**Kick-off: carrier base for mobile robots**

University labs and small robot builders keep asking us for a ready-made base for their own arms, scanners and crop sensors. We will sell them a battery-driven, four-wheel robot chassis that steers like a car (Ackermann), from the catalogue, 150 a year. Build cost should stay below 9,000 euros, and all dedicated tooling together below 10,000 euros.

**Load and mounting.** It carries 200 kg. Customers' frames bolt down with M6 or M8 slot nuts for 40-series profile with an 8 mm slot, on two lines 305 mm apart and at least 900 mm long. The payload needs 24 V at 150 W.

**Size.** At most 1.7 m long, 900 mm wide with the wheels straight, and 520 mm up to the payload's mounting face. At most 150 kg without payload.

**Driving.** At least 2 m/s on the level. Fully laden, it climbs an 8 degree ramp and stays parked there without power. The outer front wheel turns on a radius of 2.8 m or less. With one wheel on a 40 mm kerb, laden or empty, all four wheels still carry load. At least 75 mm stays free under the body, laden, even when the wheels hit a bump.

**Energy.** A 48 V system that runs 4 hours at a mean draw of 450 W. The battery charges in place and can be exchanged without taking the payload off.

**Use.** Campus paths, fields and corridors, in rain: IP44. A host computer commands it over CAN, and a handset can override it. It needs a stop button. Students walk around it, so touching a person with either end must stop it, at any speed. A dead machine must be pushable by hand. Labs repair things themselves, so the electronics must be reachable without stripping the machine.

---

**What the ramp and the kerb ask for**

I budget 120 kg for the empty chassis, but calculate with 130, so 330 kg laden. That is 3,240 N, or 809 N a wheel. On 390 mm tyres with 2 % rolling resistance, the 8 degree ramp needs 3,240 x (0.139 + 0.02) x 0.195 = 100 N m at the driven axle. The kerb settles another question: a rigid four-wheel frame lifts a wheel there, so the wheels must be sprung.

**One motor or two**

Two geared hub motors would free the middle of the chassis, but each needs its own drive and brake, and their mass hangs on the wheels. With the cost limit in mind I take one 1.5 kW, 48 V servo motor across the chassis, ahead of the rear axle, and a bought differential gearbox of 30.25:1. It gives 4.8 x 30.25 x 0.9 = 130 N m rated and twice that at peak. The gearbox is good for 300 N m and each half-shaft for 150, against 130 a side at peak. At 3,600 rpm the wheels turn at 119 rpm, which is 2.4 m/s. The motor's spring-applied brake holds 8 x 30.25 = 242 N m, and the parked ramp asks for 88. A latching lever frees the brake for pushing. Its switch opens the coil's circuit, and the traction drive refuses to run until the lever is back.

**Keeping four wheels on the ground**

A centre-pivoted front axle would cope with the kerb, but its beam would sweep through the space that the steering needs. I choose double wishbones all round. Upper and lower arms are both 130 mm and parallel, so the wheels stay upright. The rear cardan joints are 130 mm apart too, so the half-shafts hardly change length.

Each upright has a coil-over on both sides, 78 mm apart, which loads it evenly. The main springs are 19.9 N/mm each, so the payload lowers the body by 490 / 39.8 = 12 mm. With one wheel on the 40 mm kerb, each laden spring pair moves 10 mm and changes its load by 398 N, which leaves about 410. Empty, that main spring alone would go slack in droop, so a soft tender spring lies in series. It closes at 115 N, just under the empty load of a damper.

The arms are milled from 6061 bar. Castings would need patterns and a minimum batch, and the tooling money is better kept. All eight arms are one part.

The rear wheel sits outboard of its bearing pair, whose centres are 32 mm apart. The outer 6204 therefore carries 809 x 79 / 32 = 2.0 kN. A side force of half the wheel load adds 0.5 x 809 x 195 / 32 = 2.5 kN. Its static rating is about 6.5 kN. On the kerb both loads grow by half, to 6.7 kN, which is too much. The rear wheels need stronger bearings or a wider pair before release; until then kerbs must be crossed straight.

**Steering inside a narrow nose**

A drag link from a motor's crank is cheap, but its ratio changes over the stroke. A rack ahead of the axle keeps the motor's lever constant. With 48 mm of travel each way and arms of 128 mm, the inner wheel turns 25 degrees and the outer 21. The outer wheel then runs on 850 / sin 21° + 75 = 2,450 mm.

When it steers at standstill, a laden tyre scrubs on a lever of about 78 mm. That takes 0.7 x 809 x 0.078 = 44 N m at each kingpin, or 0.8 kN at the rack at lock, where the inner wheel's lever is shortest. A 400 W servo with a 50:1 reducer, held to the reducer's 36 N m rated and 72 peak, gives 36 / 0.020 = 1,800 N, and twice that at peak. The pinion has its own two bearings, so the reducer sees only torque. A sprung bronze saddle backs the rack. The absolute encoder knows the angle at switch-on. For true Ackermann the outer wheel should turn 19.7 degrees, not 21. The steering arms could lean further out for that, but the tie rod ends already pass the tyres by only some 8 mm.

**A frame that carries the payload straight down**

A bolted aluminium profile frame needs no welding, but it needs brackets for all twelve suspension pivots. The 150 kg limit leaves room for steel, so I weld 25 x 25 x 2 tube with laser-cut 4 mm bulkheads, a pair at each axle. Pivot sleeves bolted between them during welding set their gap and line up the holes.

The payload rails are 40 x 40 slotted extrusions, 1,008 mm long. Their screws sit at ±125 and ±375 mm: the outer ones land beside a bulkhead, the inner ones above the sides of the welded middle tub. Between the tub and the bulkheads the frame tubes span at most 225 mm.

For the shell, thermoformed or laminated panels would look softer, but moulds for a 1.4 m body would take most of the tooling limit. I fold it from 1.5 mm steel and weld the seams. That asks for flat facets and straight bend lines. The rounded knee at the rear wheel arch is stepped in small bends.

**Battery sideways, electronics upward**

1,800 Wh are needed, and a 48 V, 40 Ah pack holds 1,920. Lifting it out of the top would mean removing the payload. So it lies across the tub, 378 mm long, and slides out to the right after two star knobs free its door. Two floor guides lead it.

Above it, converters, fuses, contactor and controller sit on one tray on rubber mounts. The tray is 212 x 268 mm and comes up through the 218 x 342 mm opening between the rails. Both servo drives hang on studs inside the tub and leave the same way. Cables leave the tub through nine sealed glands, and those for the nose and tail pass the bulkheads in grommets.

**Putting it together**

The frame is welded and coated first. The drives go into the tub, then the gearbox is lowered through the slot in the rear bulkheads. The steering gear is built on the bench and pushed in from the front. Arms, uprights and dampers follow, then drive motor, tray, bumpers and end covers. The shell drops over everything, and hatches, rails, battery and wheels finish it. Hatches and covers are screwed on, so they come off again for service, the end covers only after the shell.

**Check against the brief**

- 200 kg: the frame tubes hold it. All 1,962 N amid one tube's longest span give 1,962 x 0.225 / 4 = 110 N m, or 90 MPa of 235. Arms, pins and welds are still to be worked out.
- Payload fixing: met, 305 mm apart and 1,008 mm long for the 900 asked, slot 8.
- 24 V supply: not shown yet. 150 W draws 6.25 A, 83 % of the 7.5 A blade fuse, which should carry about 75 % for long. It must grow to 10 A, which converter and socket can bear.
- Size: met, 1,534 x 804 x 464 mm with straight wheels, within 1,700 x 900 x 520. At full lock the front tyres swing out to about 910 mm, so it must enter a narrow door straight.
- Mass: 120 kg is the budget; my tally of pieces is nearer 132. Both pass the 150 kg limit; to be weighed.
- Speed: **missed for now.** The drive is good for 2.4 m/s, but the cap named under touch stop keeps it well below 2 m/s until scanners lift it.
- Ramp: met on firm ground, 100 N m of 130 rated, and 242 N m of brake. On soft grass, at 8 % rolling resistance, it needs 138 N m and draws on the peak torque, so long climbs there are to be tested. The differential is open, so both rear wheels need grip.
- Turning: met, 2.45 m of 2.8.
- Kerb: met on paper, laden with the payload centred, and empty. Off centre, it soon uses up the last 2 mm of stroke; how far it may stand off is to be worked out. Empty, the unloaded springs keep only about 80 N a wheel.
- Clearance: to be tested. It is 112 mm empty, 100 laden and 88 with both axles on their bump stops. With only the front axle down the nose dips, and the bumper keeps 114 - 24 - 5 = 85 mm. Bump stops 4 mm lower would leave it only 80, too little over the 75. Tyre squash still takes a few millimetres of the 85, a rear that rises under braking some more, and a body that leans up to 3 mm at the bumper's ends. A rear that rises 10 mm costs the bumper 10 x 342 / 850 = 4 mm, so together they may use up all 10 mm over the 75. If they do, the bumpers must sit higher. Laden on the kerb the springs use 12 + 10 of their 24 mm, so the stops can hardly grow further.
- Run time: met on paper with a new pack, 1,920 / 450 = 4.3 h. Four hours use 94 % of its charge, so an aged pack will fall short. If the buyer needs the 4 hours then too, pack and bay must grow.
- Battery: met. It charges through a socket in the rear panel and comes out at the side. The pack has no out-stop and weighs 15 kg, so it takes both hands. It could fall on a foot: **a safe stop is missed for now.** The tub needs a hand-released catch that stops the pack before it tips.
- CAN: wired to the payload socket; the controller's program is not in the model yet.
- Stop button: met, it cuts the contactor, both drives' enable and the brake's supply.
- Pushing: the lever frees the brake, and the laden tyres roll with 3,240 x 0.02 = 65 N. The drag of motor and gearbox is still to be measured.
- Handset: the receiver is aboard, but the 2.4 GHz transmitter is missing from the parts and must go in the box. The controller's program must obey it before the host computer, and stop the machine if its signal fails while it steers.
- Access: met with a bare deck, except for the lamps and the brake resistor, which need the shell off. A payload that covers the big hatch must come off first. Both fall short of the brief: can the buyer accept that?
- IP44: to be tested.
- Touch stop: **missed at full speed.** The contact edges give 25 mm of travel. From 0.4 m/s that already needs 0.4² / 0.05 = 3.2 m/s², or 330 x 3.2 = 1.06 kN from the rear wheels alone, which carry 1.6 kN at rest and less when it brakes forwards. That leaves no time to act: if edge and drive take 0.05 s, only 5 of the 25 mm are left, and 330 x 0.4² / 0.01 = 5.3 kN is far more than the tyres can give. So 0.4 m/s is too fast among people. To reach it there, the chassis itself needs a rainproof safety scanner at each end that stops it short of people, and the pair may alone break the 9,000 euro limit; until then the traction drive must cap the speed at 0.2 m/s. There the same 0.05 s leaves 15 of the 25 mm, and on the level 330 x 0.2² / 0.03 = 440 N stop it, about a quarter of the rear wheels' load at rest. A wet test, laden and also down the ramp, then sets the cap to what it proves. The edges are 804 mm long, as wide as the chassis: 600 mm would leave 102 mm bare at each side, right before the wheels. At full lock the front tyres still swing some 50 mm past their ends, where no touch is felt: the scanners must watch there too.
- Build cost and tooling: not costed yet; both must be before release. No made piece needs a mould or a die.

**What to do next**

The scanners, the speed cap and the battery catch are not in the model that follows. All five points hold up its release.

1. Choose the scanners, and prove the speed cap in the wet test.
2. Design the battery catch. Only 1 mm is free beside the pack and 2 mm above it, so its place has to be found, and a release that a hand reaches while the pack still rests in the tub.
3. Measure the clearance laden, on a bump and under braking.
4. Ask the buyer about access and, if the scanners break the cost limit, whether to raise it or live with the speed cap.
5. Redesign the rear wheel bearings for the kerb.

design.py (build123d, millimetres) builds the pieces and their assembly, and ends with product, the parts list, where each made piece names the folder of its shop programs. Its other words: bodies: what moves as one, the first standing still; joins: how the copies of a body hold; joints: a tree, each at 0 in the pose drawn; stops: copies that meet at the end of a range; loops: pins that close a linkage; couples: gears, screws, belts and cables; rolls: how it runs on the floor; springs: their two ends; cables: drawn only; order: each copy with the way it comes from, and how far; show: about six seconds of the product at work; along: threaded on before the wire is fixed; carries: the load of its use; yearly: how many are made in a year; spec: the ratings, loads, sizes and flows of such a product; drives: what moves each axis; tools: tool points with their payload; unit: two parts of one bought reducer or screw. Part 1 of 5:

FILE: design.py
"""Ackermann robot chassis for 200 kg: welded frame, folded shell, double wishbones all round, rack steering, rear drive.

The front points to -x, the vehicle's left side to -y. The origin is on the floor, midway between the axles.
Pairs of sizes are (y, z) across the chassis, with y measured outward from its middle.
"""
import functools
import math

from build123d import *


# ---- Layout
AXLE_X, AXLE_Z, WHEEL_Y = 425, 195, 350
FRONT, REAR, LEFT, RIGHT = -1, 1, -1, 1
ENDS, SIDES = (FRONT, REAR), (LEFT, RIGHT)
CORNERS = [(end, side) for end in ENDS for side in SIDES]
CLEAR = {3: 3.4, 4: 4.5, 5: 5.5, 6: 6.6, 8: 9, 10: 11}  # clearance holes by thread
CLINCH_HOLE = {3: 4.2, 4: 5.4, 5: 6.4}
LEAD_IN = 0.5

# ---- Frame
TUBE, TUBE_WALL, TUBE_R = 25, 2, 3
LOW_Y, LOW_Z = 60, 126.5  # middle of the lower rails
TOP_Y, TOP_Z = 152.5, 410  # middle of the upper rails, under the payload rails
FLOOR_Z, UNDER_Z, DECK_Z = LOW_Z + TUBE / 2, TOP_Z - TUBE / 2, TOP_Z + TUBE / 2
END_X, END_HALF = 617.5, 130  # the cross tubes at both ends
FRAME_X = END_X + TUBE / 2
CROSS_X = (-END_X, -152.5, 264.5, END_X)  # upper cross tubes, each under one deck screw
# Rivet nuts: thread, hole, head, depth to the thread and to its end
RAIL_NUT, DECK_NUT, BUMPER_NUT, MOUNT_NUT, HATCH_NUT = (6, 9, 13, 8, 14.5), (5, 7, 8, 6, 11.5), (8, 11, 12, 8.5, 16.5), (4, 6, 7, 5, 10.5), (3, 5, 7.5, 4, 10)
ACCESS = 10.5  # passes an M5 head through one wall of a tube, to bear on the other
OUTRIGGER_REACH, OUTRIGGER_FOOT, TRIM_L, TRIM_CROWN, TRIM_GAP = 158, 297, 140, 2.5, 2  # the brackets under the wings, and their rubber edges
NOTCH = 0.2  # play of a tube in a cut notch
DECK_SLOT, RAIL_NUT_PLAY = (9, 6), 2  # the skin's holes take up the scatter of the welded frame

# ---- Shell, sized on its inner face
SKIN = 1.5
DECK_Y, DECK_FRONT, DECK_REAR = 208, -662, 653
DECK_NOSE_Y, DECK_SHOULDER_X = 148, -627  # the cut-off front corners
WING_FALL, BROW_FALL, KICK_RISE, TAIL_FALL = 15, 19, 20, 25
BROW, KICK, TAIL_GAP = 50, 35, 4  # reach of the front chamfer and of the rear lip; the tail's set-back under the wing tips
BAND_Z = 331  # lower edge of the nose and tail
ARCH_FRONT, ARCH_REAR, ARCH_R = (-268, 282), (272, 282), {FRONT: 100, REAR: 75}  # the knees of the wheel arches, in plan
FACET_REACH, FACET_FOOT, RETURN_FOOT, RETURN_TOP = 24, [(248, 298), (238, 298)], (-200, 192, 296), (222, 386)  # the front knee's facet and the return behind it
BLEND_R, BLEND_STEPS, BLEND_FOOT = 70, 3, (291, 305)  # the rear knee's blend is stepped on the brake
POD_TOP, POD_FOOT = (-174, 216, 383), (-127, 168, 368, 292)  # front x, rear x, y and, at the foot, z
WING_CORNER, WING_TIP = (683, 240), (706, 216)
FRONT_CHEEK, REAR_CHEEK, REAR_CHEEK_TOP = (-595, 204), (591, 212), (690, 227)
FRONT_SKIRT = [(-514, 393), (-290, 391)]  # lower edge over the wheel, as (x, z)
SKIRT_SETBACK = 10  # at the knee the front skirt stands under the wing, clear of the steered tyre at full bump
REAR_SKIRT = [(560, 375), (540, 390), (500, 396), (366, 393), (297, 331)]
FRONT_ARCH_FOOT, REAR_ARCH = (-150, 295, 287), [(303, 289)]  # the arch plates' lower edges: where the front one is creased, and the rear one's corner as (y, z)
TAIL_X, TAIL_Y, TAIL_Z, TAIL_CORNER, TAIL_REACH = 712, 157, 401, (689, 197), 46
VENT_X, VENT_PITCH, VENTS, VENT_W, VENT_LEAN, VENT_START = 240, 16, 6, 5, 19, 11
VENT_LONG, VENT_STEP = 50, 2.5  # the innermost slash, and how much shorter each next one is
LAMP_Z, LAMP_SET = 345, 16  # front lamp's height; rear lamp's distance from the tail's edge
LAMP_BAR, LAMP_SPLIT, LAMP_DASH, LAMP_DOTS, LAMP_H, LAMP_DOT = 91, 5, (97, 111), (119, 129, 138), 7, 4
LAMP_STUD_Y, LAMP_STUD_L, LAMP_L, LAMP_W, LAMP_R, DIFFUSER_T = 147, 30, 304, 20, 6, 3
LAMP_GAP, LAMP_PLAY, LAMP_WALL, LAMP_FLOOR = 8, 0.5, 3, 2  # the room on each side of the board and round it, and the housing's walls

# ---- Hatches and payload rails
HATCH_T, HATCH_R, HATCH_EDGE, HATCH_LAP = 3, 8, 11, 20
HATCH_SINK = 6.8  # takes an ISO 10642 M3 head
EDGE_BREAK = 0.3  # on the rim of each hatch, above and below
GASKET_T, GASKET_GAP = 1.5, 1  # foam, and the height of the nuts' heads, on which the hatch stops
BIG_HATCH, SMALL_HATCH = (-135, 247, 129), (372, 520, 121)  # from x, to x, half width
RAIL, RAIL_L, RAIL_SCREW_X, RAIL_ACCESS = 40, 1008, (-375, -125, 125, 375), 11  # the screws' heads pass the lips and lie on the slot's floor
SLOT, SLOT_LIP, SLOT_WIDE, SLOT_DEEP, RAIL_CORE, RAIL_VOID = 8.2, 3, 20, 12.5, 6.8, 5  # 40 series, slot 8

# ---- End covers and control panel
COVER_LOW, COVER_TOP, COVER_SIDE, COVER_LIP_Z = 160.5, 380, 176, 420
NOSE_COVER = (677, 126, 626)  # face x, its half width, x where the chamfer ends
TAIL_COVER = (671, 151, 645)
COVER_EDGE = [(595, COVER_LOW), (573, 278), (530, 335), (530, COVER_TOP)]  # the sides' free edge, as (x, z)
COVER_SCREW_Y, COVER_FOOT_X = 95, 607
PANEL_T, PANEL_HALF, PANEL_LOW, PANEL_TOP, PANEL_Z = 2, 140, 231, 325, 270
PANEL_SCREWS = [(y, z) for z in (238, 318) for y in (-133, 0, 133)]
PANEL_POSTS = [(y, z) for z in (253, 297) for y in (-123, 123)]
PANEL_WINDOW, PANEL_POST_L, BOX_PLAY = (135, 243, 313), 60, 0.5  # the box behind the panel passes through the window
SOCKET_Y, START_Y, STOP_Y, METER_Y, AERIAL = -84, -33, 12, 69, (106, 294)
SOCKET_HOLE, START_HOLE, STOP_HOLE, METER_HOLE, AERIAL_HOLE = 20.2, 19.2, 22.3, (56.4, 28.4), 6.5
SOCKET_FLANGE, SOCKET_T, SOCKET_PITCH, SOCKET_DEEP, METER_LAMP = 29, 2, 23, 22, (-5, 7, 5)  # the meter's lamp: y, z and diameter
PAYLOAD_SOCKET = (600, 300)  # x and z, in the tail cover's right side

# ---- Bumpers
BUMPER_X, BUMPER_L, EDGE_CARRIER, EDGE_DEEP = 708.5, 804, 9, 46  # as long as the chassis is wide over its tyres
BUMPER_ARM_Y, BUMPER_ARM, BUMPER_PLATE_T, BUMPER_BOLT_Y = 80, (50, 20), 6, (35, 119)
EDGE_SCREW_Y, KEY_HOLE = (-360, -160, 160, 360), 8.2  # a driver reaches each bumper bolt through the tube, before the edge goes on

# ---- Wheels, sized along their axis from the mid-plane
TYRE_R, TYRE_CROWN, TYRE_BAND, TYRE_SHOULDER = 195, 54, 3, 65  # radius, shoulder radius, half the flat band, degrees of shoulder
TYRE_BULGE, TYRE_WALL = (137, 44), 9  # the middle of the sidewall, as (radius, z)
BEAD_R, BEAD_HALF, BEAD_TIGHT = 101.5, 27.3, 1.5  # 8 x 2.15 inch bead seat, and how far the tyre is stretched on it
TREAD_PITCHES, TREAD_DEEP, TREAD_W, ZIGZAG = 16, 2.5, 2.5, 5
LIP_R, LIP_HALF, WHEEL_FACE, WEB_R, SPOKE_FACE = 110, BEAD_HALF + 5, -10, 64, 22
WELL_R, WELL_HALF, RIM_WALL = 89, 8, 4  # a bead that lies in the well passes over the lip opposite
WHEEL_PCD, WHEEL_BORE, WHEEL_SEAT = 100, 60, 10

HUB_FLANGE_D, HUB_FLANGE_T, HUB_END = 124, {FRONT: 15, REAR: 10}, 379  # the driven hubs are steel
HUB_FACE = WHEEL_Y + WHEEL_FACE
CAP_D, CAP_TOP_D, CAP_H, CAP_SEAT, CAP_BORE, CAP_PLAY = WHEEL_BORE - 0.3, 45, 14, 8, 40, 0.1  # the wheel passes over the cap
CAP_FLANGE, CAP_PCD, CAP_POCKET, CAP_TAPPED = 3, 53.5, 8, 7

# ---- Wheel bearings, along y
BEARING_BORE, BEARING_D, BEARING_W, BEARING_GAP, BEARING_LIP_D = 20, 47, 14, 18, 41  # 6204-2RS
BEARING_SEAT, AXLE_SEAT, STUB_SEAT, HUB_BORE = BEARING_D - 0.015, BEARING_BORE + 0.01, BEARING_BORE - 0.02, BEARING_BORE + 0.02  # N7, k5, g6 and H7
BEARING_SPAN = 2 * BEARING_W + BEARING_GAP
BEARING_Y = {FRONT: 318, REAR: 264}  # inboard face of each pair
CLIP_GROOVE_D, CLIP_GROOVE_W = 49.5, 1.85  # DIN 472, 47 x 1.75
NUT_Y, AXLE_END, AXLE_THREAD, THREAD_RELIEF, COLLAR_D = BEARING_Y[FRONT] + BEARING_SPAN, 386, 12, 3.15, 27
WASHER_T = 5
STUB_D, STUB_T, STUB_PILOT, STUB_PCD = 50, 7, (16, 4), 38
HUB_KEY, HUB_KEY_Y = (6, 50, 3.5), 336  # DIN 6885: width, length, depth in the shaft
HUB_NOSE, HUB_LAND = (34, 8), (28, 0.6)  # diameter and length of the rear hub's nose, and of its face against the inner ring
HUB_KEYWAY, SPACER_BORE = BEARING_BORE / 2 + HUB_KEY[0] - HUB_KEY[2] + 0.3, 42

# ---- Suspension
BULKHEAD_X, BULKHEAD_T = 60, 4  # outer face from the axle
ARM_L, ARM_T, ARM_W, FORK_W, FORK_DEEP, ARM_WINDOW = 130, 20, 109.4, 100, 21, (62, 60)
LOW_PIVOT_Y, LOW_PIVOT_Z, HIGH_PIVOT = 90, {FRONT: 152, REAR: 127}, (62, 250)
PIVOTS = {end: [(LOW_PIVOT_Y, LOW_PIVOT_Z[end]), HIGH_PIVOT] for end in ENDS}
PIN_D, BUSH, ARM_BUSH = 10, (10, 12, 10, 18, 1), (12, 14, 12, 20, 1)  # the uprights' pins; bushes: bore, outside, length, flange, flange thickness
# Each pivot on the frame is a sleeve that an M8 bolt clamps between the bulkheads; arms and dampers turn on the sleeve
SLEEVE_D, SLEEVE_L, PIVOT_HOLE, PIVOT_BOLT_L, SPACER_D = ARM_BUSH[0], 2 * (BULKHEAD_X - BULKHEAD_T), 8.2, 130, 18
UPRIGHT_W, BOSS_R = 56, 13
DAMPER_TOP, DAMPER_FOOT = {FRONT: (226, 365), REAR: (226, 400)}, {FRONT: (241, 215), REAR: (241, 250)}
DAMPER_L = math.dist(DAMPER_TOP[FRONT], DAMPER_FOOT[FRONT])
EYE_D, EYE_W, BUMP, DROOP, BUMP_STOP = 24, 22, 24, 22, 31  # the stroke each way from the empty chassis' stance, and the bump stop's height over the eye
DAMPER_X = (UPRIGHT_W + EYE_W) / 2
SPRING_D, SPRING_TOP, SPRING_FOOT = 54, 21, 34  # the seats' distances from the eyes
SPRING_L = DAMPER_L - SPRING_TOP - SPRING_FOOT
# Two springs lie in series. The soft tender closes under the empty chassis (120 N a damper) and keeps the pack seated in droop; the payload takes 12 of the bump from the main spring
SPRING_WIRE, SPRING_ACTIVE, MAIN_FREE = 6, 6, 90  # and a closed, ground coil at each end
TENDER_WIRE, TENDER_ACTIVE, TENDER_FREE, SEPARATOR_T = (8, 2), 3, 28, 2  # flat wire
SHEAR_MODULUS, FLAT_TWIST = 81500, 0.281  # of spring wire, and the torsion factor of a 4 to 1 section
MAIN_RATE = SHEAR_MODULUS * SPRING_WIRE ** 4 / (8 * (SPRING_D - SPRING_WIRE) ** 3 * SPRING_ACTIVE)
TENDER_RATE = 4 * SHEAR_MODULUS * FLAT_TWIST * TENDER_WIRE[0] * TENDER_WIRE[1] ** 3 / (math.pi * (SPRING_D - TENDER_WIRE[0]) ** 3 * TENDER_ACTIVE)
TENDER_SHUT, SPRING_FREE = (TENDER_ACTIVE + 2) * TENDER_WIRE[1], MAIN_FREE + SEPARATOR_T + TENDER_FREE

# ---- Steering
KINGPIN_Y, KINGPIN_L, KING_BUSH = 275, 80, (16, 18, 12, 24, 1)
# The arms reach well before the rack, so that at lock the inner wheel turns 25 degrees and the outer 21
KNUCKLE_H, KNUCKLE_R, KNUCKLE_FACE, STEER_ARM, STEER_ARM_T = 50, 15, 26, (128, 12), 12  # the arm's reach forward and outward
RACK_X, RACK_Z, RACK_D, RACK_HALF, RACK_TRAVEL, RACK_GAPS, RACK_FLAT, RACK_FLAT_L = -512, 200, 20, 172, 48, 19, 8, 128  # at lock the flat stops short of the bush
MODULE, PINION_TEETH, PINION_W, PINION_COLLAR, BACKLASH = 2, 20, 20, 28, 0.1
PINION_R, RACK_PITCH_Z = MODULE * PINION_TEETH / 2, RACK_FLAT - MODULE
PINION_Z, GEAR_FACE = RACK_Z + RACK_PITCH_Z + PINION_R, -AXLE_X - BULKHEAD_X
# The pinion runs between a 6005 and a 6805 bearing, so the reducer takes only torque: outside, width, inner ring's outside, and distance from the reducer's flange
JOURNAL_D, PINION_BEARINGS = 25, [(47, 12, 32, 3.1), (37, 7, 28.8, 38)]
# The first bearing is pressed on (k5) and locates the pinion; its nose slides (g6, greased) into the second, which is already in the housing's blind seat
JOURNAL_SEATS = (JOURNAL_D + 0.01, JOURNAL_D - 0.02)
RACK_BUSH, BELLOWS_T, BELLOWS_FOLDS, CUFF_R, CUFF_L = (20, 23, 11.5, 30, 1.5), 1, 7, 14.5, 4
VENT_D, VENT_DEEP = 4, 1.8  # a round groove along the rack's top lets the air pass the bushes, from one bellows to the other
CUFF_TIE, CUFF_SQUEEZE = (3.6, 1.2), 0.2  # width and thickness of the tie that clamps each cuff on its socket
HOUSING_HALF, HOUSING_T, HOUSING_BOSS, HOUSING_FOOT, SPIGOT_DEEP = RACK_HALF - RACK_TRAVEL - RACK_BUSH[4] - BELLOWS_T, 50, 42, 160, 3.5
HOUSING_SCREWS = [(y, z) for y in (-51, 51) for z in (173, 227)]
# A sprung saddle backs the rack under the mesh: its bore, and its top and foot under the rack's axis. Its screw is set so much off its foot
SADDLE_BORE, SADDLE_PLAY, SADDLE_TOP, SADDLE_FOOT, SADDLE_LASH, SADDLE_POCKET = 18.5, 0.03, 5.5, 25, 0.1, (12.5, 12)
SADDLE_SPRING, ADJUSTER, ADJUSTER_TAPPED = (1.8, 12, 17, 3), (20, 1.5, 25), 18  # wire, outside, free length and working coils; thread, pitch and length
BALL_D, INNER_BALL_Y, TIE_END_L = 16, RACK_HALF + 14, 48
SERVO, SERVO_SPIGOT, SERVO_PCD, SERVO_SHAFT, SERVO_L = 60, 50, 70, 14, 127  # 60 flange
REDUCER_L, REDUCER_FLANGE, REDUCER_SHAFT, REDUCER_REACH = 110, 80, 16, 43
PINION_BORE, PINION_KEY, STEER_RATIO, RACK_THREAD = REDUCER_SHAFT + 0.03, (5, 36, 3), 50, 20
PINION_KEYWAY = REDUCER_SHAFT / 2 + PINION_KEY[0] - PINION_KEY[2] + 0.3

# ---- Rear drive
STAGE_RATIO, GEARBOX_HALF, GEARBOX_R, GEARBOX_REACH, GEARBOX_TILT = 5.5, 37, 54, 121.5, 15  # two stages
GEAR_R, FIRST_STAGE, CAGE = 50.5, (19, 30), (26, 18)  # the first stage's span along y; the cage's radius and half length
GEAR_PINION_R = GEAR_R / STAGE_RATIO
GEARBOX_FEET = [(x, y) for x in (-35, 35) for y in (-24, 24)]
MOTOR, MOTOR_SPIGOT, MOTOR_PCD, MOTOR_SHAFT, MOTOR_L, BRAKE_L, ENCODER_L = 80, 70, 90, 19, 170, 42, 26  # 80 flange
LEVER_AT, LEVER_T, LEVER_W, LEVER_L, LEVER_RING, LEVER_SWING = 33, 4, 12, 78, (25, 32), 40  # the brake's hand release; its ring's inner and outer radius
YOKE_D, YOKE_HUB, YOKE_L, YOKE_SEAT, CARDAN_Y, TRUNNION, CROSS_PIN = 40, 32, 45, 22, 83, 16, 8
CRADLE_T = 6

# ---- Tub, battery and electrics
PLATE = 2
TUB_X, TUB_Y = (CROSS_X[1] + TUBE / 2, CROSS_X[2] - TUBE / 2), 160
TUB_FLOOR = FLOOR_Z + PLATE
BAY_X, BAY_Y, BAY_TOP, DOOR_LIP, DOOR_SEAL = (-90, 170), 208, 294, 46, 8
KNOB_D, KNOB_L, FINGER = 32, 16, 16  # the door's star knobs, and the room round them
DOOR_SCREWS = [(x + way * (KNOB_D / 2 + FINGER), 215) for x, way in zip(BAY_X, ENDS)]
DOOR_NUT, DOOR_Y, CABLE_WAY = (5, 7, 10, 6, 14), TUB_Y + GASKET_GAP, 19  # the door stops on its nuts' heads
BATTERY_X, BATTERY_L, BATTERY_H, PAD, PAD_GAP = (-84, 146), 378, 146, (60, 40, 6), 4  # the door presses the pack into a foam pad
BATTERY_WAY, GUIDE_H, GUIDE_T = (BATTERY_X[0] - 1, BATTERY_X[1] + 1), 20, 4  # two guides lead the pack from notch to notch
BEARER_X, BEARER_Z, MOUNT_Y, MOUNT_H = (-60, 150), 304.5, 92, 15
TRAY_X, TRAY_HALF, TRAY_Z = (-92, 176), 104, BEARER_Z + TUBE / 2 + MOUNT_H  # the tray and both drives lift out through the big hatch
BOARD, BOARD_AT, BOARD_T, BOARD_EDGE, BOARD_POST = (110, 80), (10, -54), 1.6, 5, 8
TRAY_UNITS = {"24 V converter": (-43, 19, 74), "12 V converter": (0, 74, 74), "Contactor": (128, 0, 60), "Fuse holder": (122, 52, 76), "Fuse block": (45, 18, 55),
              "Bus bar": (122, -50, 76)}  # x, y and length
FUSE_WAYS, FUSE_PITCH, FUSE_REACH = ("payload", "brake", "steering", "charge", "control"), 8.5, 22
EAR, EAR_T, RECEIVER, RECEIVER_SCREWS, TERMINAL_SET = 10, 3, (60, 36, 20), 44, 8  # the units' feet, and how far a drive's terminals lie behind its fins' tips
DRIVES = {FRONT: (150, 95, 38, 225), REAR: (180, 120, 50, 220)}  # servo drives: width, height, depth, z of the middle
DRIVE_FLANGE, DRIVE_STUD_Z, DRIVE_STUD_L = 14, 32, 12  # they hang on studs inside the tub
RESISTOR, RESISTOR_Z, RESISTOR_GAP, RESISTOR_STUD_L = (215, 60, 30), 215, 10, 20  # the brake resistor stands off the inside of the nose cover
RESISTOR_STUDS = [(y, z) for y in (-100, 100) for z in (-18, 18)]
# Cable glands in the tub's end walls, as (end, y, z), and their thread, spanner size, height and bores
GLANDS = {"Motor gland": [(FRONT, -25, 320), (FRONT, 25, 320)], "Phase gland": [(REAR, -60, 322)], "Twin gland": [(REAR, -25, 346)],
          "Quad gland": [(FRONT, 0, 360), *[(REAR, y, 372) for y in (-112, -68, 68, 112)]]}
FOUR_BORES = [(y, z) for y in (-3.5, 3.5) for z in (-3.5, 3.5)]
GLAND_SIZES = {"Motor gland": (16, 20, 22, 9.2, [(0, 0)]), "Phase gland": (25, 30, 28, 5.2, FOUR_BORES), "Twin gland": (25, 30, 28, 6.2, [(-4, 0), (4, 0)]), "Quad gland": (25, 30, 28, 4.2, FOUR_BORES)}
GLAND_THREAD = 9
LANES = GLANDS["Quad gland"]  # these looms run on through grommets in both bulkheads
BOX_GLANDS = [(y, PANEL_Z) for y in (SOCKET_Y, START_Y, STOP_Y)]  # in the back of the panel's box
# The controller's plugs on its board
PLUGS = {"supply": (-28, 33), "coil": (-8, 33), "traction": (14, 33), "steering": (-47, 16), "front lamp": (-47, 0), "front edge": (-47, -16),
         "host": (47, 20), "stop": (47, 6), "rear lamp": (47, -8), "rear edge": (47, -20), "receiver": (30, -33), "pilot": (12, -33)}
LAMP_PLUG, LAMP_LEAD = 127, (3.5, 6, 3.9)  # the lamp's lead, its grommet's hole, and its height over the board
EDGE_LEAD_Y, CONDUIT, LEAD_HOLE, GROMMET_HOLE = 84, (8, 6), 8.2, 25  # the edge's lead passes 7 clear of the lower rail and its weld

# ================================================================ Helpers
X, Y, Z = Vector(1, 0, 0), Vector(0, 1, 0), Vector(0, 0, 1)
UP = (Align.CENTER, Align.CENTER, Align.MIN)
DOWN = (Align.CENTER, Align.CENTER, Align.MAX)


def sin(degrees):
    return math.sin(math.radians(degrees))


def cos(degrees):
    return math.cos(math.radians(degrees))


def at(point, z=Z, x=None):
    """The place of a piece whose own z points along z."""
    z = Vector(z).normalized()
    return Location(Plane(Vector(point), x_dir=x or (Y if abs(z.X) > 0.3 else X), z_dir=z))


def on(plane, x=None, y=None, z=None):
    """The point of a plane that has the two coordinates given."""
    free, known = [x, y, z].index(None), Vector(*(v or 0 for v in (x, y, z)))
    return known + (X, Y, Z)[free] * ((plane.origin - known).dot(plane.z_dir) / tuple(plane.z_dir)[free])


def through(a, b, c):
    """The plane through three points, facing outward."""
    normal = (b - a).cross(c - a)
    return Plane(a, z_dir=normal * math.copysign(1, normal.Y))


def meet(a, b, c):
    """The point in which three planes meet."""
    sums = [q.z_dir.cross(r.z_dir) * p.origin.dot(p.z_dir) for p, q, r in ((a, b, c), (b, c, a), (c, a, b))]
    return (sums[0] + sums[1] + sums[2]) / a.z_dir.dot(b.z_dir.cross(c.z_dir))


def flip(points):
    """The same points on the other side of the chassis."""
    return [Vector(p.X, -p.Y, p.Z) for p in map(Vector, points)]


def outline(*corners):
    """A polygon; a third number on a corner is its radius."""
    with BuildSketch(mode=Mode.PRIVATE) as shape:
        turn = sum(a[0] * b[1] - a[1] * b[0] for a, b in zip(corners, corners[1:] + corners[:1]))
        Polygon(*[c[:2] for c in (corners if turn > 0 else corners[::-1])], align=None)
        for u, v, radius in (c for c in corners if len(c) == 3):
            fillet(shape.vertices().sort_by_distance((u, v, 0))[0], radius)
    return shape.sketch


def both_halves(half):
    """The corners of an outline that is symmetric about its first coordinate's zero."""
    return [*half, *[(-c[0], *c[1:]) for c in half[::-1]]]


def turned(*corners):
    """A solid of revolution about z from its (radius, z) corners."""
    return Solid.revolve((Plane.XZ * outline(*corners)).face(), 360, Axis.Z)


def drill(places, diameter, depth):
    """Holes that go in against the z of each place."""
    with Locations(*places):
        Cylinder(diameter / 2, depth, align=DOWN, mode=Mode.SUBTRACT)


def lead_in(places, diameter):
    """Chamfers the mouths of holes."""
    with Locations(*places):
        Cone(diameter / 2 - LEAD_IN, diameter / 2 + LEAD_IN, 2 * LEAD_IN, align=DOWN, mode=Mode.SUBTRACT)


def blind(places, diameter, depth, core=None):
    """Blind holes that end in the point of the drill; core is the tap drill under a thread."""
    r, tip = diameter / 2, (core or diameter) / 2
    tail = [(tip, -depth), (tip, -depth - 3), (0, -depth - 3 - 0.364 * tip)] if core else [(0, -depth - 0.364 * tip)]
    hole = turned((0, 0), (r, 0), (r, -depth), *tail)
    with Locations(*places):
        add(hole, mode=Mode.SUBTRACT)


def folded(thickness, side, *panels, rounds=(), seam=0.25):
    """Sheet metal from its flat panels, each a ring of points on one face; the metal lies toward side of the first panel.
    A panel is bent from the first earlier one with which it shares an edge, at an inside radius of one thickness.
    Other shared edges are seams, which stay open by twice seam. rounds: (corner, radius) pairs."""
    rings = [[Vector(p) for p in panel] for panel in panels]
    sides_of = lambda ring: list(zip(ring, ring[1:] + ring[:1]))
    normal_of = lambda ring: sum((a.cross(b) for a, b in sides_of(ring)), Vector()).normalized()
    shared = lambda one, other: next(((a, b) for a, b in sides_of(one) if any((a - c).length + (b - d).length < 1e-4 for c, d in sides_of(other))), None)
    if normal_of(rings[0]).dot(Vector(side)) < 0:
        rings[0].reverse()
    bends, seams = [], []
    for k in range(1, len(rings)):
        parent = next(j for j in range(k) if shared(rings[j], rings[k]) or shared(rings[j], rings[k][::-1]))
        if shared(rings[parent], rings[k]):
            rings[k].reverse()
        for j in range(k):
            if edge := shared(rings[j], rings[k][::-1]):
                (bends if j == parent else seams).append((j, k, *edge))
    normals = [normal_of(ring) for ring in rings]
    faces = [Face(Wire.make_polygon(ring)) for ring in rings]
    for corner, radius in rounds:
        for k, face in enumerate(faces):
            if found := [v for v in face.vertices() if (Vector(v) - Vector(corner)).length < 1e-4]:
                faces[k] = face.fillet_2d(radius, found)

    def set_back(j, k, a, b, by):
        way = (b - a).normalized()
        for i, inward in ((j, normals[j].cross(way)), (k, way.cross(normals[k]))):
            ends = (a - way * 2 * thickness, b + way * 2 * thickness)
            strip = Face(Wire.make_polygon([ends[0] - inward * 0.01, ends[1] - inward * 0.01, ends[1] + inward * by, ends[0] + inward * by]))
            faces[i] = max(faces[i].cut(strip).faces(), key=lambda f: f.area)

    zones = []
    for j, k, a, b in seams:
        set_back(j, k, a, b, seam)
    for j, k, a, b in bends:
        way, angle = (b - a).normalized(), normals[j].get_angle(normals[k])
        convex = way.cross(normals[k]).dot(normals[j]) < 0
        radius = thickness if convex else 2 * thickness
        by = radius * math.tan(math.radians(angle / 2))
        set_back(j, k, a, b, by)
        zones.append((j, k, a + normals[j].cross(way) * by, a + way.cross(normals[k]) * by, way, angle, radius if convex else -radius))
    solids = [Solid.extrude(face, normal * thickness) for face, normal in zip(faces, normals)]
    for j, k, root, tip, way, angle, radius in zones:
        spans = [[(Vector(v) - p).dot(way) for v in faces[i].vertices() if (Vector(v) - p).cross(way).length < 1e-4] for i, p in ((j, root), (k, tip))]
        a, b = root + way * max(map(min, spans)), root + way * min(map(max, spans))
        section = Face(Wire.make_polygon([a, b, b + normals[j] * thickness, a + normals[j] * thickness]))
        solids.append(Solid.revolve(section, angle, Axis(root - normals[j] * radius, normals[j].cross(normals[k]))))
    return solids[0].fuse(*solids[1:]).clean() if zones else solids[0]


# ================================================================ Shell
# The shell's facets, on the +y side, and the corners in which they meet
WING = Plane((0, DECK_Y, DECK_Z), x_dir=X, z_dir=(0, sin(WING_FALL), cos(WING_FALL)))
NOSE_ROOT, SHOULDER, HIP = Vector(DECK_FRONT, DECK_NOSE_Y, DECK_Z), Vector(DECK_SHOULDER_X, DECK_Y, DECK_Z), Vector(DECK_REAR, DECK_Y, DECK_Z)
CORNER_OUT = Z.cross(SHOULDER - NOSE_ROOT).normalized()
BROW_PLANE = Plane(NOSE_ROOT, z_dir=Z * cos(BROW_FALL) - X * sin(BROW_FALL))
BROW_CORNER = Plane(NOSE_ROOT, z_dir=Z * cos(BROW_FALL) + CORNER_OUT * sin(BROW_FALL))
NOSE_FACE, NOSE_CORNER = Plane(NOSE_ROOT - X * BROW, z_dir=-X), Plane(NOSE_ROOT + CORNER_OUT * BROW, z_dir=CORNER_OUT)
BAND_FOOT = Plane.XY.offset(BAND_Z)
NOSE_TOP = meet(BROW_PLANE, NOSE_FACE, NOSE_CORNER)
WING_NOSE = meet(WING, BROW_CORNER, Plane.XZ.offset(-WING_CORNER[1]))
KNEE_FRONT, KNEE_REAR = on(WING, *ARCH_FRONT), on(WING, *ARCH_REAR)
POD_TOPS = [on(WING, x, POD_TOP[2]) for x in POD_TOP[:2]]
POD_FEET = [Vector(x, *POD_FOOT[2:]) for x in POD_FOOT[:2]]
FRONT_SIDE = through(WING_NOSE, KNEE_FRONT, Vector(*FRONT_CHEEK, BAND_Z))
REAR_SIDE = through(on(WING, *REAR_CHEEK_TOP), KNEE_REAR, Vector(*REAR_CHEEK, BAND_Z))
FRONT_ARCH_PLANE, REAR_ARCH_PLANE = through(KNEE_FRONT, POD_TOPS[0], Vector(FRONT_ARCH_FOOT)), through(KNEE_REAR, POD_TOPS[1], POD_FEET[1])
CHEEK_TOP, CHEEK_FOOT = meet(BROW_CORNER, NOSE_CORNER, FRONT_SIDE), meet(BAND_FOOT, NOSE_CORNER, FRONT_SIDE)
FRONT_SKIRT_PLANE = through(CHEEK_TOP, CHEEK_FOOT, on(WING, ARCH_FRONT[0], ARCH_FRONT[1] - SKIRT_SETBACK))
FACET_TOPS = [KNEE_FRONT + (p - KNEE_FRONT).normalized() * FACET_REACH for p in (POD_TOPS[0], WING_NOSE)]
FACET = through(*FACET_TOPS, on(FRONT_ARCH_PLANE, None, *FACET_FOOT[0]))
FACET_FEET = [on(FACET, None, *p) for p in FACET_FOOT]
RETURN = through(FACET_TOPS[1], FACET_FEET[1], Vector(RETURN_FOOT))
KICK_PLANE = Plane(HIP, z_dir=Z * cos(KICK_RISE) - X * sin(KICK_RISE))
KICK_TIP = meet(WING, KICK_PLANE, Plane.YZ.offset(DECK_REAR + KICK))
TAIL_SLOPE = Plane((TAIL_X, 0, TAIL_Z), x_dir=Y, z_dir=(sin(TAIL_FALL), 0, cos(TAIL_FALL)))
TAIL_CHAMFER = through(Vector(TAIL_X, TAIL_Y, 0), Vector(TAIL_X, TAIL_Y, TAIL_Z), Vector(*TAIL_CORNER, 0))
# The middle of each lamp on the shell's inner face; z points into the shell, and y to the side where the lead leaves
LAMP_PLANES = [Plane((NOSE_TOP.X, 0, LAMP_Z), x_dir=Y, z_dir=X), Plane(TAIL_SLOPE.from_local_coords((0, LAMP_SET, 0)), x_dir=-Y, z_dir=-TAIL_SLOPE.z_dir)]


def blend_lines():
    """The bend lines of the rear knee's blend, from the arch plate round to the skirt, each as its top and its foot."""
    first, last = REAR_ARCH_PLANE.z_dir, REAR_SIDE.z_dir
    valley, angle = first.cross(last).normalized(), first.get_angle(last)
    centre = KNEE_REAR + (first + last) * BLEND_R / (1 + first.dot(last))
    lines = []
    for k in range(BLEND_STEPS + 1):
        share = k / BLEND_STEPS
        point = centre - first.rotate(Axis((0, 0, 0), valley), share * angle) * BLEND_R
        ends = WING, Plane.XY.offset(BLEND_FOOT[0] + share * (BLEND_FOOT[1] - BLEND_FOOT[0]))
        lines.append([point + valley * ((end.origin - point).dot(end.z_dir) / valley.dot(end.z_dir)) for end in ends])
    return lines


def hatch_screws(start, end, half):
    """Screws round a hatch: at its corners, in the middle of its ends, and along a long side."""
    rows = round((end - start) / 130)
    xs = [start + HATCH_EDGE + k * (end - start - 2 * HATCH_EDGE) / rows for k in range(rows + 1)]
    return [(x, side * (half - HATCH_EDGE)) for x in xs for side in SIDES] + [(xs[0], 0), (xs[-1], 0)]


HATCH_SCREWS = [spot for hatch in (BIG_HATCH, SMALL_HATCH) for spot in hatch_screws(*hatch)]
RAIL_SCREWS = [(x, side * TOP_Y) for side in SIDES for x in RAIL_SCREW_X]


def make_top_skin():
    """Deck, sloping wings and front chamfers, folded from one blank."""
    deck, brow = [NOSE_ROOT, SHOULDER, HIP], [NOSE_ROOT, NOSE_TOP]
    wing = [SHOULDER, WING_NOSE, KNEE_FRONT, *POD_TOPS, KNEE_REAR, on(WING, *WING_CORNER), on(WING, *WING_TIP), KICK_TIP, HIP]
    corner = [NOSE_ROOT, NOSE_TOP, CHEEK_TOP, WING_NOSE, SHOULDER]
    knees = [(point, ARCH_R[end]) for end, knee in zip(ENDS, (KNEE_FRONT, KNEE_REAR)) for point in (knee, *flip([knee]))]
    with BuildPart() as skin:
        add(folded(SKIN, Z, deck + flip(deck)[::-1], wing, flip(wing), corner, flip(corner), brow + flip(brow)[::-1], rounds=knees))
        with BuildSketch(Plane.XY.offset(DECK_Z)):
            for start, end, half in (BIG_HATCH, SMALL_HATCH):  # service openings
                with Locations(((start + end) / 2, 0)):
                    RectangleRounded(end - start - 2 * HATCH_LAP, 2 * (half - HATCH_LAP), HATCH_R)
            for spots, diameter in ((HATCH_SCREWS, HATCH_NUT[1]), (RAIL_SCREWS, RAIL_NUT[2] + 2 * RAIL_NUT_PLAY)):
                with Locations(*spots):
                    Circle(diameter / 2)
            with Locations(*[(x, 0) for x in CROSS_X]):
                SlotOverall(*DECK_SLOT)
        extrude(amount=SKIN, mode=Mode.SUBTRACT)
        with BuildSketch(WING) as slashes:
            for end in ENDS:
                for k in range(VENTS):
                    x, length = end * (VENT_X + k * VENT_PITCH), VENT_LONG - k * VENT_STEP
                    with Locations((x + end * sin(VENT_LEAN) * length / 2, VENT_START + cos(VENT_LEAN) * length / 2)):
                        SlotOverall(length, VENT_W, rotation=90 - end * VENT_LEAN)
        vents = extrude(slashes.sketch, amount=2 * SKIN, both=True, mode=Mode.SUBTRACT)
        mirror(vents, Plane.XZ, mode=Mode.SUBTRACT)
    return skin.part


def make_right_pod():
    """The pod's outer face, with the two plates that line the wheel arches and their blends into the skirts."""
    blend = blend_lines()
    front = [[POD_FEET[0], POD_TOPS[0], FRONT_ARCH_FOOT], [FRONT_ARCH_FOOT, POD_TOPS[0], FACET_TOPS[0], FACET_FEET[0]]]
    rear = [POD_FEET[1], POD_TOPS[1], *blend[0], *(on(REAR_ARCH_PLANE, None, *p) for p in REAR_ARCH)]
    front_knee = [FACET_TOPS + FACET_FEET[::-1], [FACET_TOPS[1], FACET_FEET[1], Vector(RETURN_FOOT), on(RETURN, None, *RETURN_TOP)]]
    rear_knee = [line + after[::-1] for line, after in zip(blend, blend[1:])]
    with BuildPart() as pod:
        add(folded(SKIN, Y, POD_TOPS + POD_FEET[::-1], *front, rear, *front_knee, *rear_knee))
    return pod.part


def make_left_pod():
    with BuildPart() as pod:
        add(mirror(make_right_pod(), Plane.XZ, mode=Mode.PRIVATE))
    return pod.part


def skirt(plane, corners):
    """A flat strip of the shell's side, in its own plane."""
    with BuildPart() as strip:
        with BuildSketch():
            add(outline(*[tuple(plane.to_local_coords(p))[:2] for p in corners]))
        extrude(amount=SKIN / 2, both=True)
    return strip.part


def make_front_skirt():
    foot = [on(FRONT_SKIRT_PLANE, x, None, z) for x, z in [(FRONT_CHEEK[0], BAND_Z), *FRONT_SKIRT[:-1]]]
    end = [meet(FRONT_SKIRT_PLANE, RETURN.offset(-SKIN), plane) for plane in (Plane.XY.offset(FRONT_SKIRT[-1][1]), WING)]
    return skirt(FRONT_SKIRT_PLANE, [CHEEK_FOOT, *foot, *end, meet(FRONT_SKIRT_PLANE, WING, BROW_CORNER), CHEEK_TOP])


def make_rear_skirt():
    foot = [on(REAR_SIDE, x, None, z) for x, z in [(WING_TIP[0] - TAIL_GAP, BAND_Z), (REAR_CHEEK[0], BAND_Z), *REAR_SKIRT]]
    seam = [point + REAR_SIDE.z_dir.cross(Z) * NOTCH * 2 for point in blend_lines()[-1][::-1]]
    return skirt(REAR_SIDE, [*foot, *seam, on(WING, *REAR_CHEEK_TOP)])


def make_tail_lip():
    """The strip that kicks up behind the deck, between the tips of the wings."""
    half = [HIP + (KICK_TIP - HIP).normalized() * SKIN * 0.7, KICK_TIP]
    return skirt(KICK_PLANE, half + flip(half)[::-1])


def skirt_places(plane):
    """A skirt on the left, turned over, and one on the right."""
    origin, x, z = plane.origin + plane.z_dir * SKIN / 2, plane.x_dir, plane.z_dir
    return [Location(Plane(*flip([origin, x, -z]))), Location(Plane(origin, x, z))]


def lamp_slots(plane, split):
    """The bar, dashes and dots through which a lamp shines."""
    with BuildSketch(plane) as slots:
        spans = [(split, LAMP_BAR), (-LAMP_BAR, -split)] if split else [(-LAMP_BAR, LAMP_BAR)]
        for start, end in spans + [LAMP_DASH, (-LAMP_DASH[1], -LAMP_DASH[0])]:
            with Locations(((start + end) / 2, 0)):
                RectangleRounded(end - start, LAMP_H, 1)
        with Locations(*[(side * y, 0) for y in LAMP_DOTS for side in SIDES]):
            Circle(LAMP_DOT / 2)
    return slots.sketch


def make_nose_band():
    edge = [NOSE_TOP, Vector(NOSE_TOP.X, NOSE_TOP.Y, BAND_Z)]
    corner, slots = edge + [CHEEK_FOOT, CHEEK_TOP], lamp_slots(LAMP_PLANES[0], LAMP_SPLIT)
    with BuildPart() as band:
        add(folded(SKIN, -X, edge + flip(edge)[::-1], corner, flip(corner)))
        extrude(slots, amount=SKIN, both=True, mode=Mode.SUBTRACT)
    return band.part


def make_tail_band():
    knee, inside = Vector(TAIL_X, TAIL_Y, TAIL_Z), REAR_SIDE.offset(-0.7)
    edge, shoulder = [knee, Vector(TAIL_X, TAIL_Y, BAND_Z)], meet(TAIL_SLOPE, TAIL_CHAMFER, Plane.XZ.offset(-TAIL_CORNER[1]))
    corner = edge + [meet(BAND_FOOT, TAIL_CHAMFER, inside), meet(Plane.XY.offset(shoulder.Z), TAIL_CHAMFER, inside), shoulder]
    slope, slots = [knee, shoulder, on(TAIL_SLOPE, TAIL_X - TAIL_REACH, TAIL_CORNER[1] - 2 * TAIL_GAP)], lamp_slots(LAMP_PLANES[1], 0)
    with BuildPart() as band:
        add(folded(SKIN, X, edge + flip(edge)[::-1], slope + flip(slope)[::-1], corner, flip(corner)))
        extrude(slots, amount=SKIN, both=True, mode=Mode.SUBTRACT)
    return band.part


def lamp_outline(grown=0.0):
    with BuildSketch(mode=Mode.PRIVATE) as shape:
        RectangleRounded(LAMP_L + 2 * grown, LAMP_W + 2 * grown, LAMP_R + grown)
    return shape.sketch


LAMP_HOLES = [(side * LAMP_STUD_Y, 0) for side in SIDES]
LAMP_BACK = DIFFUSER_T + LAMP_GAP + BOARD_T  # from the shell to the back of the board
LAMP_DEEP = LAMP_BACK + LAMP_GAP + LAMP_FLOOR
LAMP_OUTLET = at((LAMP_PLUG, LAMP_W / 2 + LAMP_PLAY + LAMP_WALL, LAMP_BACK + LAMP_LEAD[2]), Y)


def make_diffuser():
    """It is bedded on the shell in clear sealant, which closes the slots."""
    with BuildPart() as strip:
        with BuildSketch():
            add(lamp_outline())
            with Locations(*LAMP_HOLES):
                Circle(2.5, mode=Mode.SUBTRACT)  # passes the stud's flange
        extrude(amount=DIFFUSER_T)
    return strip.part


def make_lamp_gasket():
    with BuildPart() as gasket:
        with BuildSketch():
            add(lamp_outline(LAMP_PLAY + LAMP_WALL))
            add(lamp_outline(LAMP_PLAY), mode=Mode.SUBTRACT)
        extrude(amount=GASKET_T)
    return gasket.part


def make_lamp_housing():
    """It closes a lamp from behind; z = 0 is the shell's inner face, and the spacers on the studs set the gasket's squeeze."""
    with BuildPart() as housing:
        extrude(Plane.XY.offset(GASKET_GAP) * lamp_outline(LAMP_PLAY + LAMP_WALL), amount=LAMP_DEEP - GASKET_GAP)
        extrude(lamp_outline(LAMP_PLAY), amount=LAMP_DEEP - LAMP_FLOOR, mode=Mode.SUBTRACT)
        drill([(*hole, LAMP_DEEP) for hole in LAMP_HOLES], CLEAR[3], LAMP_FLOOR)
        drill([LAMP_OUTLET], LAMP_LEAD[1], LAMP_WALL)
    return housing.part


def hatch(start, end, half):
    middle = (start + end) / 2
    with BuildPart() as lid:
        with BuildSketch():
            RectangleRounded(end - start, 2 * half, HATCH_R)
        extrude(amount=HATCH_T)
        with Locations(*[(x - middle, y, HATCH_T) for x, y in hatch_screws(start, end, half)]):
            CounterSinkHole(CLEAR[3] / 2, HATCH_SINK / 2, counter_sink_angle=90)
    return lid.part


def make_big_hatch():
    return hatch(*BIG_HATCH)


def make_small_hatch():
    return hatch(*SMALL_HATCH)


def hatch_gasket(start, end, half):
    with BuildPart() as gasket:
        with BuildSketch():
            RectangleRounded(end - start, 2 * half, HATCH_R)
            RectangleRounded(end - start - 2 * HATCH_LAP, 2 * (half - HATCH_LAP), HATCH_R, mode=Mode.SUBTRACT)
            with Locations(*[(x - (start + end) / 2, y) for x, y in hatch_screws(start, end, half)]):
                Circle(HATCH_NUT[2] / 2 + 0.5, mode=Mode.SUBTRACT)
        extrude(amount=GASKET_T)
    return gasket.part


def make_big_gasket():
    return hatch_gasket(*BIG_HATCH)


def make_small_gasket():
    return hatch_gasket(*SMALL_HATCH)


def rail_section():
    """40 x 40 T-slot profile, for slot nuts of the 8 series."""
    half, floor = RAIL / 2, RAIL / 2 - SLOT_DEEP
    slot = outline(*both_halves([(SLOT / 2, half + 1), (SLOT / 2, half - SLOT_LIP, 0.5), (SLOT_WIDE / 2, half - SLOT_LIP, 0.5), (SLOT_WIDE / 2, floor + 4.5, 1), (SLOT_WIDE / 2 - 4.5, floor, 1)]))
    with BuildSketch(mode=Mode.PRIVATE) as section:
        RectangleRounded(RAIL, RAIL, 3)
        Circle(RAIL_CORE / 2, mode=Mode.SUBTRACT)
        with PolarLocations(0, 4):
            add(slot, mode=Mode.SUBTRACT)
        with GridLocations(RAIL - 2 * RAIL_VOID, RAIL - 2 * RAIL_VOID, 2, 2):
            Circle(RAIL_VOID / 2, mode=Mode.SUBTRACT)
    return section.sketch


def make_payload_rail():
    with BuildPart() as rail:
        extrude(Plane.YZ * rail_section(), amount=RAIL_L / 2, both=True)
        for diameter, depth in ((CLEAR[6], RAIL), (RAIL_ACCESS, SLOT_LIP + 1)):
            drill([(x, 0, RAIL / 2) for x in RAIL_SCREW_X], diameter, depth)
    return rail.part


def end_cover(face_x, face_half, chamfer_x):
    """A lower end cover, as it stands at the rear: face, chamfers and sides, a foot below and a stepped lip above."""
    upright = lambda x, y: [Vector(x, y, COVER_LOW), Vector(x, y, COVER_TOP)]
    face, chamfer_end, tab = upright(face_x, face_half), upright(chamfer_x, COVER_SIDE), COVER_SCREW_Y + 20
    across = lambda x, z: [Vector(x, -tab, z), Vector(x, tab, z)]
    foot, shelf, lip = across(face_x, COVER_LOW), across(face_x, COVER_TOP), across(FRAME_X, COVER_TOP)
    chamfer_panel, side = face + chamfer_end[::-1], chamfer_end[::-1] + [Vector(x, COVER_SIDE, z) for x, z in COVER_EDGE]
    with BuildPart() as cover:
        add(folded(SKIN, X, foot + face + shelf[::-1] + flip(face)[::-1], foot + across(COVER_FOOT_X, COVER_LOW)[::-1], shelf + lip[::-1],
                   lip + across(FRAME_X, COVER_LIP_Z)[::-1], chamfer_panel, flip(chamfer_panel), side, flip(side)))
        drill([(END_X, s * COVER_SCREW_Y, COVER_LOW) for s in SIDES], CLINCH_HOLE[5], SKIN)
        drill([at((FRAME_X + SKIN, s * COVER_SCREW_Y, TOP_Z), X) for s in SIDES], CLEAR[5], SKIN)
    return cover.part


def make_nose_cover():
    return end_cover(*NOSE_COVER)


SOCKET_HOLES = [(u * SOCKET_PITCH / 2, v * SOCKET_PITCH / 2) for u in SIDES for v in SIDES]
PAYLOAD_PLACE = at((PAYLOAD_SOCKET[0], COVER_SIDE + SKIN, PAYLOAD_SOCKET[1]), Y)


def make_tail_cover():
    half, low, top = PANEL_WINDOW
    with BuildPart() as cover:
        add(end_cover(*TAIL_COVER))
        with BuildSketch(Plane.YZ.offset(TAIL_COVER[0])):
            with Locations((0, (low + top) / 2)):
                RectangleRounded(2 * half, top - low, 5)
            with Locations(*PANEL_SCREWS):
                Circle(CLINCH_HOLE[3] / 2)
        extrude(amount=SKIN, mode=Mode.SUBTRACT)
        drill([PAYLOAD_PLACE], SOCKET_HOLE, SKIN)
        drill([PAYLOAD_PLACE * Pos(*hole) for hole in SOCKET_HOLES], CLEAR[3], SKIN)
    return cover.part


def make_control_panel():
    """Sized in the chassis' y and z."""
    with BuildPart() as panel:
        with BuildSketch():
            with Locations((0, (PANEL_LOW + PANEL_TOP) / 2)):
                RectangleRounded(2 * PANEL_HALF, PANEL_TOP - PANEL_LOW, 4)
            fittings = (([(SOCKET_Y, PANEL_Z)], SOCKET_HOLE), ([(START_Y, PANEL_Z)], START_HOLE), ([(STOP_Y, PANEL_Z)], STOP_HOLE), ([AERIAL], AERIAL_HOLE))
            screws = PANEL_SCREWS + PANEL_POSTS + [(SOCKET_Y + y, PANEL_Z + z) for y, z in SOCKET_HOLES]
            for spots, diameter in (*fittings, (screws, CLEAR[3])):
                with Locations(*spots):
                    Circle(diameter / 2, mode=Mode.SUBTRACT)
            with Locations((METER_Y, PANEL_Z)):
                Rectangle(*METER_HOLE, mode=Mode.SUBTRACT)
        extrude(amount=PANEL_T)
    return panel.part

# ================================================================ Wheels
def crown_point(over, less=0):
    """(radius, z) of the tread, so many degrees over the shoulder from the flat band in its middle."""
    return TYRE_R - TYRE_CROWN + (TYRE_CROWN - less) * cos(over), math.copysign(TYRE_BAND, over) + (TYRE_CROWN - less) * sin(over)


def tyre_body(less, bead_r, bead_half, shoulder):
    """The tyre's outside, or what lies so much under it."""
    with BuildSketch(Plane.XZ, mode=Mode.PRIVATE) as section:
        with BuildLine():
            edge = crown_point(shoulder, less)
            Line((TYRE_R - less, 0), crown_point(0, less))
            ThreePointArc(crown_point(0, less), crown_point(shoulder / 2, less), edge)
            ThreePointArc(edge, (TYRE_BULGE[0], TYRE_BULGE[1] - less), (LIP_R, bead_half))
            Polyline((LIP_R, bead_half), (bead_r, bead_half), (bead_r, 0))
            mirror(about=Plane.XZ)
        make_face()
    return Solid.revolve(section.sketch.face(), 360, Axis.Z).clean()


def make_tyre():
    """Road tyre: a zigzag round the crown, and long and hooked grooves that sweep to the shoulders."""
    pitch = 360 / TREAD_PITCHES

    def groove(over, *path):
        """A groove through three (pitches round the tyre, radius, z) points, cut from over degrees above the shoulder."""
        spots, turn = [Vector(r * cos(k * pitch), r * sin(k * pitch), z) for k, r, z in path], path[1][0] * pitch
        view = Plane(spots[1], z_dir=(cos(over) * cos(turn), cos(over) * sin(turn), sin(over)))
        flat = [Vector(p.X, p.Y) for p in map(view.to_local_coords, spots)]
        with BuildSketch(view.offset(-18), mode=Mode.PRIVATE) as slot:
            with BuildLine(mode=Mode.PRIVATE) as line:
                if over:
                    ThreePointArc(*flat)
                else:
                    FilletPolyline(*flat, radius=2 * TREAD_W)
            SlotArc(line.wire(), TREAD_W)
        return Solid.extrude(slot.sketch.face(), view.z_dir * 28)

    cuts = [groove(0, (0.025, TYRE_R, -ZIGZAG), (0.5, TYRE_R, ZIGZAG), (0.975, TYRE_R, -ZIGZAG))]
    for side, shift in ((1, 0), (-1, 0.5)):
        for path in (((0.12, 11), (0.5, 34), (0.7, 61)), ((0.68, 13), (0.94, 31), (0.94, 47))):
            cuts.append(groove(side * path[1][1], *[(shift + k, *crown_point(side * over)) for k, over in path]))
    floor = [crown_point(over, TREAD_DEEP - 0.5) for over in (6, 22, 40, 58, 76)]
    core = turned(*floor, *[(r, -z) for r, z in floor[::-1]])
    cuts = [max(cut.cut(core).solids(), key=lambda s: s.volume) for cut in cuts]
    with BuildPart() as tyre:
        add(tyre_body(0, BEAD_R - BEAD_TIGHT, BEAD_HALF, TYRE_SHOULDER))
        add(tyre_body(TYRE_WALL, WELL_R, BEAD_HALF - 8, TYRE_SHOULDER - 5), mode=Mode.SUBTRACT)
        with PolarLocations(0, TREAD_PITCHES, 3):
            add(cuts, mode=Mode.SUBTRACT)
    return tyre.part


def make_rim():
    """8 inch alloy rim: a dished, bolted centre, and four spokes with zigzag ridges between four windows."""
    seat, bore, barrel = WHEEL_FACE + WHEEL_SEAT, WHEEL_BORE / 2, BEAD_R - RIM_WALL
    bed = [(LIP_R, BEAD_HALF), (BEAD_R, BEAD_HALF), (BEAD_R, WELL_HALF + 5), (WELL_R, WELL_HALF)]
    half = [(WELL_R - RIM_WALL, WELL_HALF + 3), (barrel, WELL_HALF + 8), (barrel, BEAD_HALF - 1), (BEAD_R + 1, LIP_HALF), (LIP_R - 1, LIP_HALF), (LIP_R, LIP_HALF - 1), *bed]
    both_flanks = lambda *corners: outline(*corners, *[(r, -t) for r, t in corners[::-1] if t])
    ridges = [both_flanks((43, 0), (80, 15), (80, 27), (85, 27), (86, 11), (61, 0)), both_flanks((75, 0), (91, 7), (89, 30), (barrel - 3, 30), (barrel + 1, 15), (barrel + 2, 0))]
    with BuildPart() as rim:
        add(turned((bore, WHEEL_FACE + 1), (bore + 1, WHEEL_FACE), (WEB_R - 2, WHEEL_FACE), (WEB_R + 10, seat), (barrel - 2, seat + 2), (barrel - 2, seat + 15), (bore, seat + 3)))
        with BuildSketch():
            with PolarLocations(0, 4):
                add(outline((WEB_R - 20, -18), (LIP_R, -48), (LIP_R, 48), (WEB_R - 20, 18)))
            Circle(WEB_R, mode=Mode.SUBTRACT)
        extrude(amount=LIP_HALF, both=True, mode=Mode.SUBTRACT)
        with BuildSketch(Plane.XY.offset(SPOKE_FACE)):
            with PolarLocations(0, 4, 45):
                add(ridges)
        extrude(amount=seat + 4 - SPOKE_FACE)
        add(turned(*[(r - 1, z + 1) for r, z in bed], *[(r - 1, -z - 1) for r, z in bed[::-1]]), mode=Mode.SUBTRACT)  # the spokes end in the barrel's wall
        add(turned(*half, *[(r, -z) for r, z in half[::-1]]))
        with BuildSketch(Plane.XY.offset(seat)):
            with PolarLocations(WHEEL_PCD / 2, 4):
                Circle(11)
        extrude(amount=LIP_HALF, mode=Mode.SUBTRACT)
        with PolarLocations(WHEEL_PCD / 2, 4):
            Hole(CLEAR[10] / 2)
        elbow = Rot(0, 0, 45) * Pos(WELL_R - 12, 0, -3)  # the angled valve, behind a spoke
        with Locations(elbow):
            Box(9, 9, 9)
            Cylinder(4, 13, rotation=(0, 90, 0), align=UP)
            Cylinder(3.9, 22, align=DOWN)
        drill([elbow * at((13, 0, 0), X)], 3, 15)
        drill([elbow * Pos(0, 0, 0.5)], 2, 18)
    return rim.part


# ================================================================ Frame
def tube(length, width=TUBE, height=TUBE):
    """Welded steel tube along x, about its middle."""
    with BuildPart(mode=Mode.PRIVATE) as bar:
        with BuildSketch(Plane.YZ):
            RectangleRounded(width, height, TUBE_R)
            RectangleRounded(width - 2 * TUBE_WALL, height - 2 * TUBE_WALL, TUBE_R - TUBE_WALL, mode=Mode.SUBTRACT)
        extrude(amount=length / 2, both=True)
    return bar.part


def top_of(xs):
    return [at((x, 0, TUBE / 2)) for x in xs]


def underside_of(xs):
    return [at((x, 0, -TUBE / 2), -Z) for x in xs]


def back_of(xs):
    return [at((x, TUBE / 2, 0), Y) for x in xs]


def sunk_nut_holes(places, nut):
    """Countersunk holes for rivet nuts, in one wall."""
    drill(places, nut[1], TUBE_WALL + 1)
    lead_in(places, nut[1])


def flank_of(xs):
    return [at((x, -TUBE / 2, 0), -Y) for x in xs]


def make_lower_rail():
    return tube(2 * END_X - TUBE)


def make_upper_rail():
    with BuildPart() as rail:
        add(tube(2 * FRAME_X))
        drill(top_of(RAIL_SCREW_X), RAIL_NUT[1], TUBE_WALL)
    return rail.part


def make_end_tube():
    with BuildPart() as bar:
        add(tube(2 * END_HALF))
        sunk_nut_holes(flank_of(s * y for y in BUMPER_BOLT_Y for s in SIDES), BUMPER_NUT)
        drill(flank_of([-EDGE_LEAD_Y]), LEAD_HOLE, TUBE)
        drill(top_of(s * COVER_SCREW_Y for s in SIDES), CLEAR[5], TUBE_WALL)
        drill(underside_of(s * COVER_SCREW_Y for s in SIDES), ACCESS, TUBE_WALL)
    return bar.part


DECK_NUT_HOLES = top_of([0]) + flank_of(s * COVER_SCREW_Y for s in SIDES)


def make_cross_tube():
    with BuildPart() as bar:
        add(tube(2 * TOP_Y - TUBE))
        sunk_nut_holes(DECK_NUT_HOLES, DECK_NUT)
    return bar.part


def make_post():
    return tube(UNDER_Z - FLOOR_Z)


def make_tray_bearer():
    with BuildPart() as bar:
        add(tube(2 * (TUB_Y - PLATE)))
        sunk_nut_holes(top_of(s * MOUNT_Y for s in SIDES), MOUNT_NUT)
    return bar.part


def make_outrigger():
    """Bracket from the tub's side and the upper rail to the underside of a wing, sized in the chassis' y and z."""
    rail, top = TOP_Y + TUBE / 2, DECK_Z - TRIM_GAP
    knee = DECK_Y - TRIM_GAP * math.tan(math.radians(WING_FALL / 2))
    tip = (knee + OUTRIGGER_REACH * cos(WING_FALL), top - OUTRIGGER_REACH * sin(WING_FALL))
    with BuildPart() as plate:
        with BuildSketch():
            add(outline((TUB_Y, OUTRIGGER_FOOT), (TUB_Y + 15, OUTRIGGER_FOOT), (tip[0], tip[1] - 20, 5), (*tip, 3), (knee, top), (rail, top), (rail, UNDER_Z), (TUB_Y, UNDER_Z)))
            add(outline((185, 322, 8), (320, 369, 6), (185, 404, 8)), mode=Mode.SUBTRACT)
        extrude(amount=BULKHEAD_T / 2, both=True)
    return plate.part


def make_edge_trim():
    """Rubber U section along y; z = 0 is the floor of its slot."""
    slot = BULKHEAD_T / 2 - 0.08
    with BuildPart() as trim:
        with BuildSketch(Plane.XZ):
            add(outline(*both_halves([(slot, 0), (slot, -9), (slot + 1.5, -9), (slot + 2, TRIM_CROWN, 1.5)])))
        extrude(amount=TRIM_L / 2, both=True)
    return trim.part


def sleeve(outside, bore, length, edge=0.4):
    with BuildPart() as ring:
        Cylinder(outside / 2, length, align=UP)
        chamfer(ring.edges().filter_by(GeomType.CIRCLE), edge)
        Hole(bore / 2)
    return ring.part
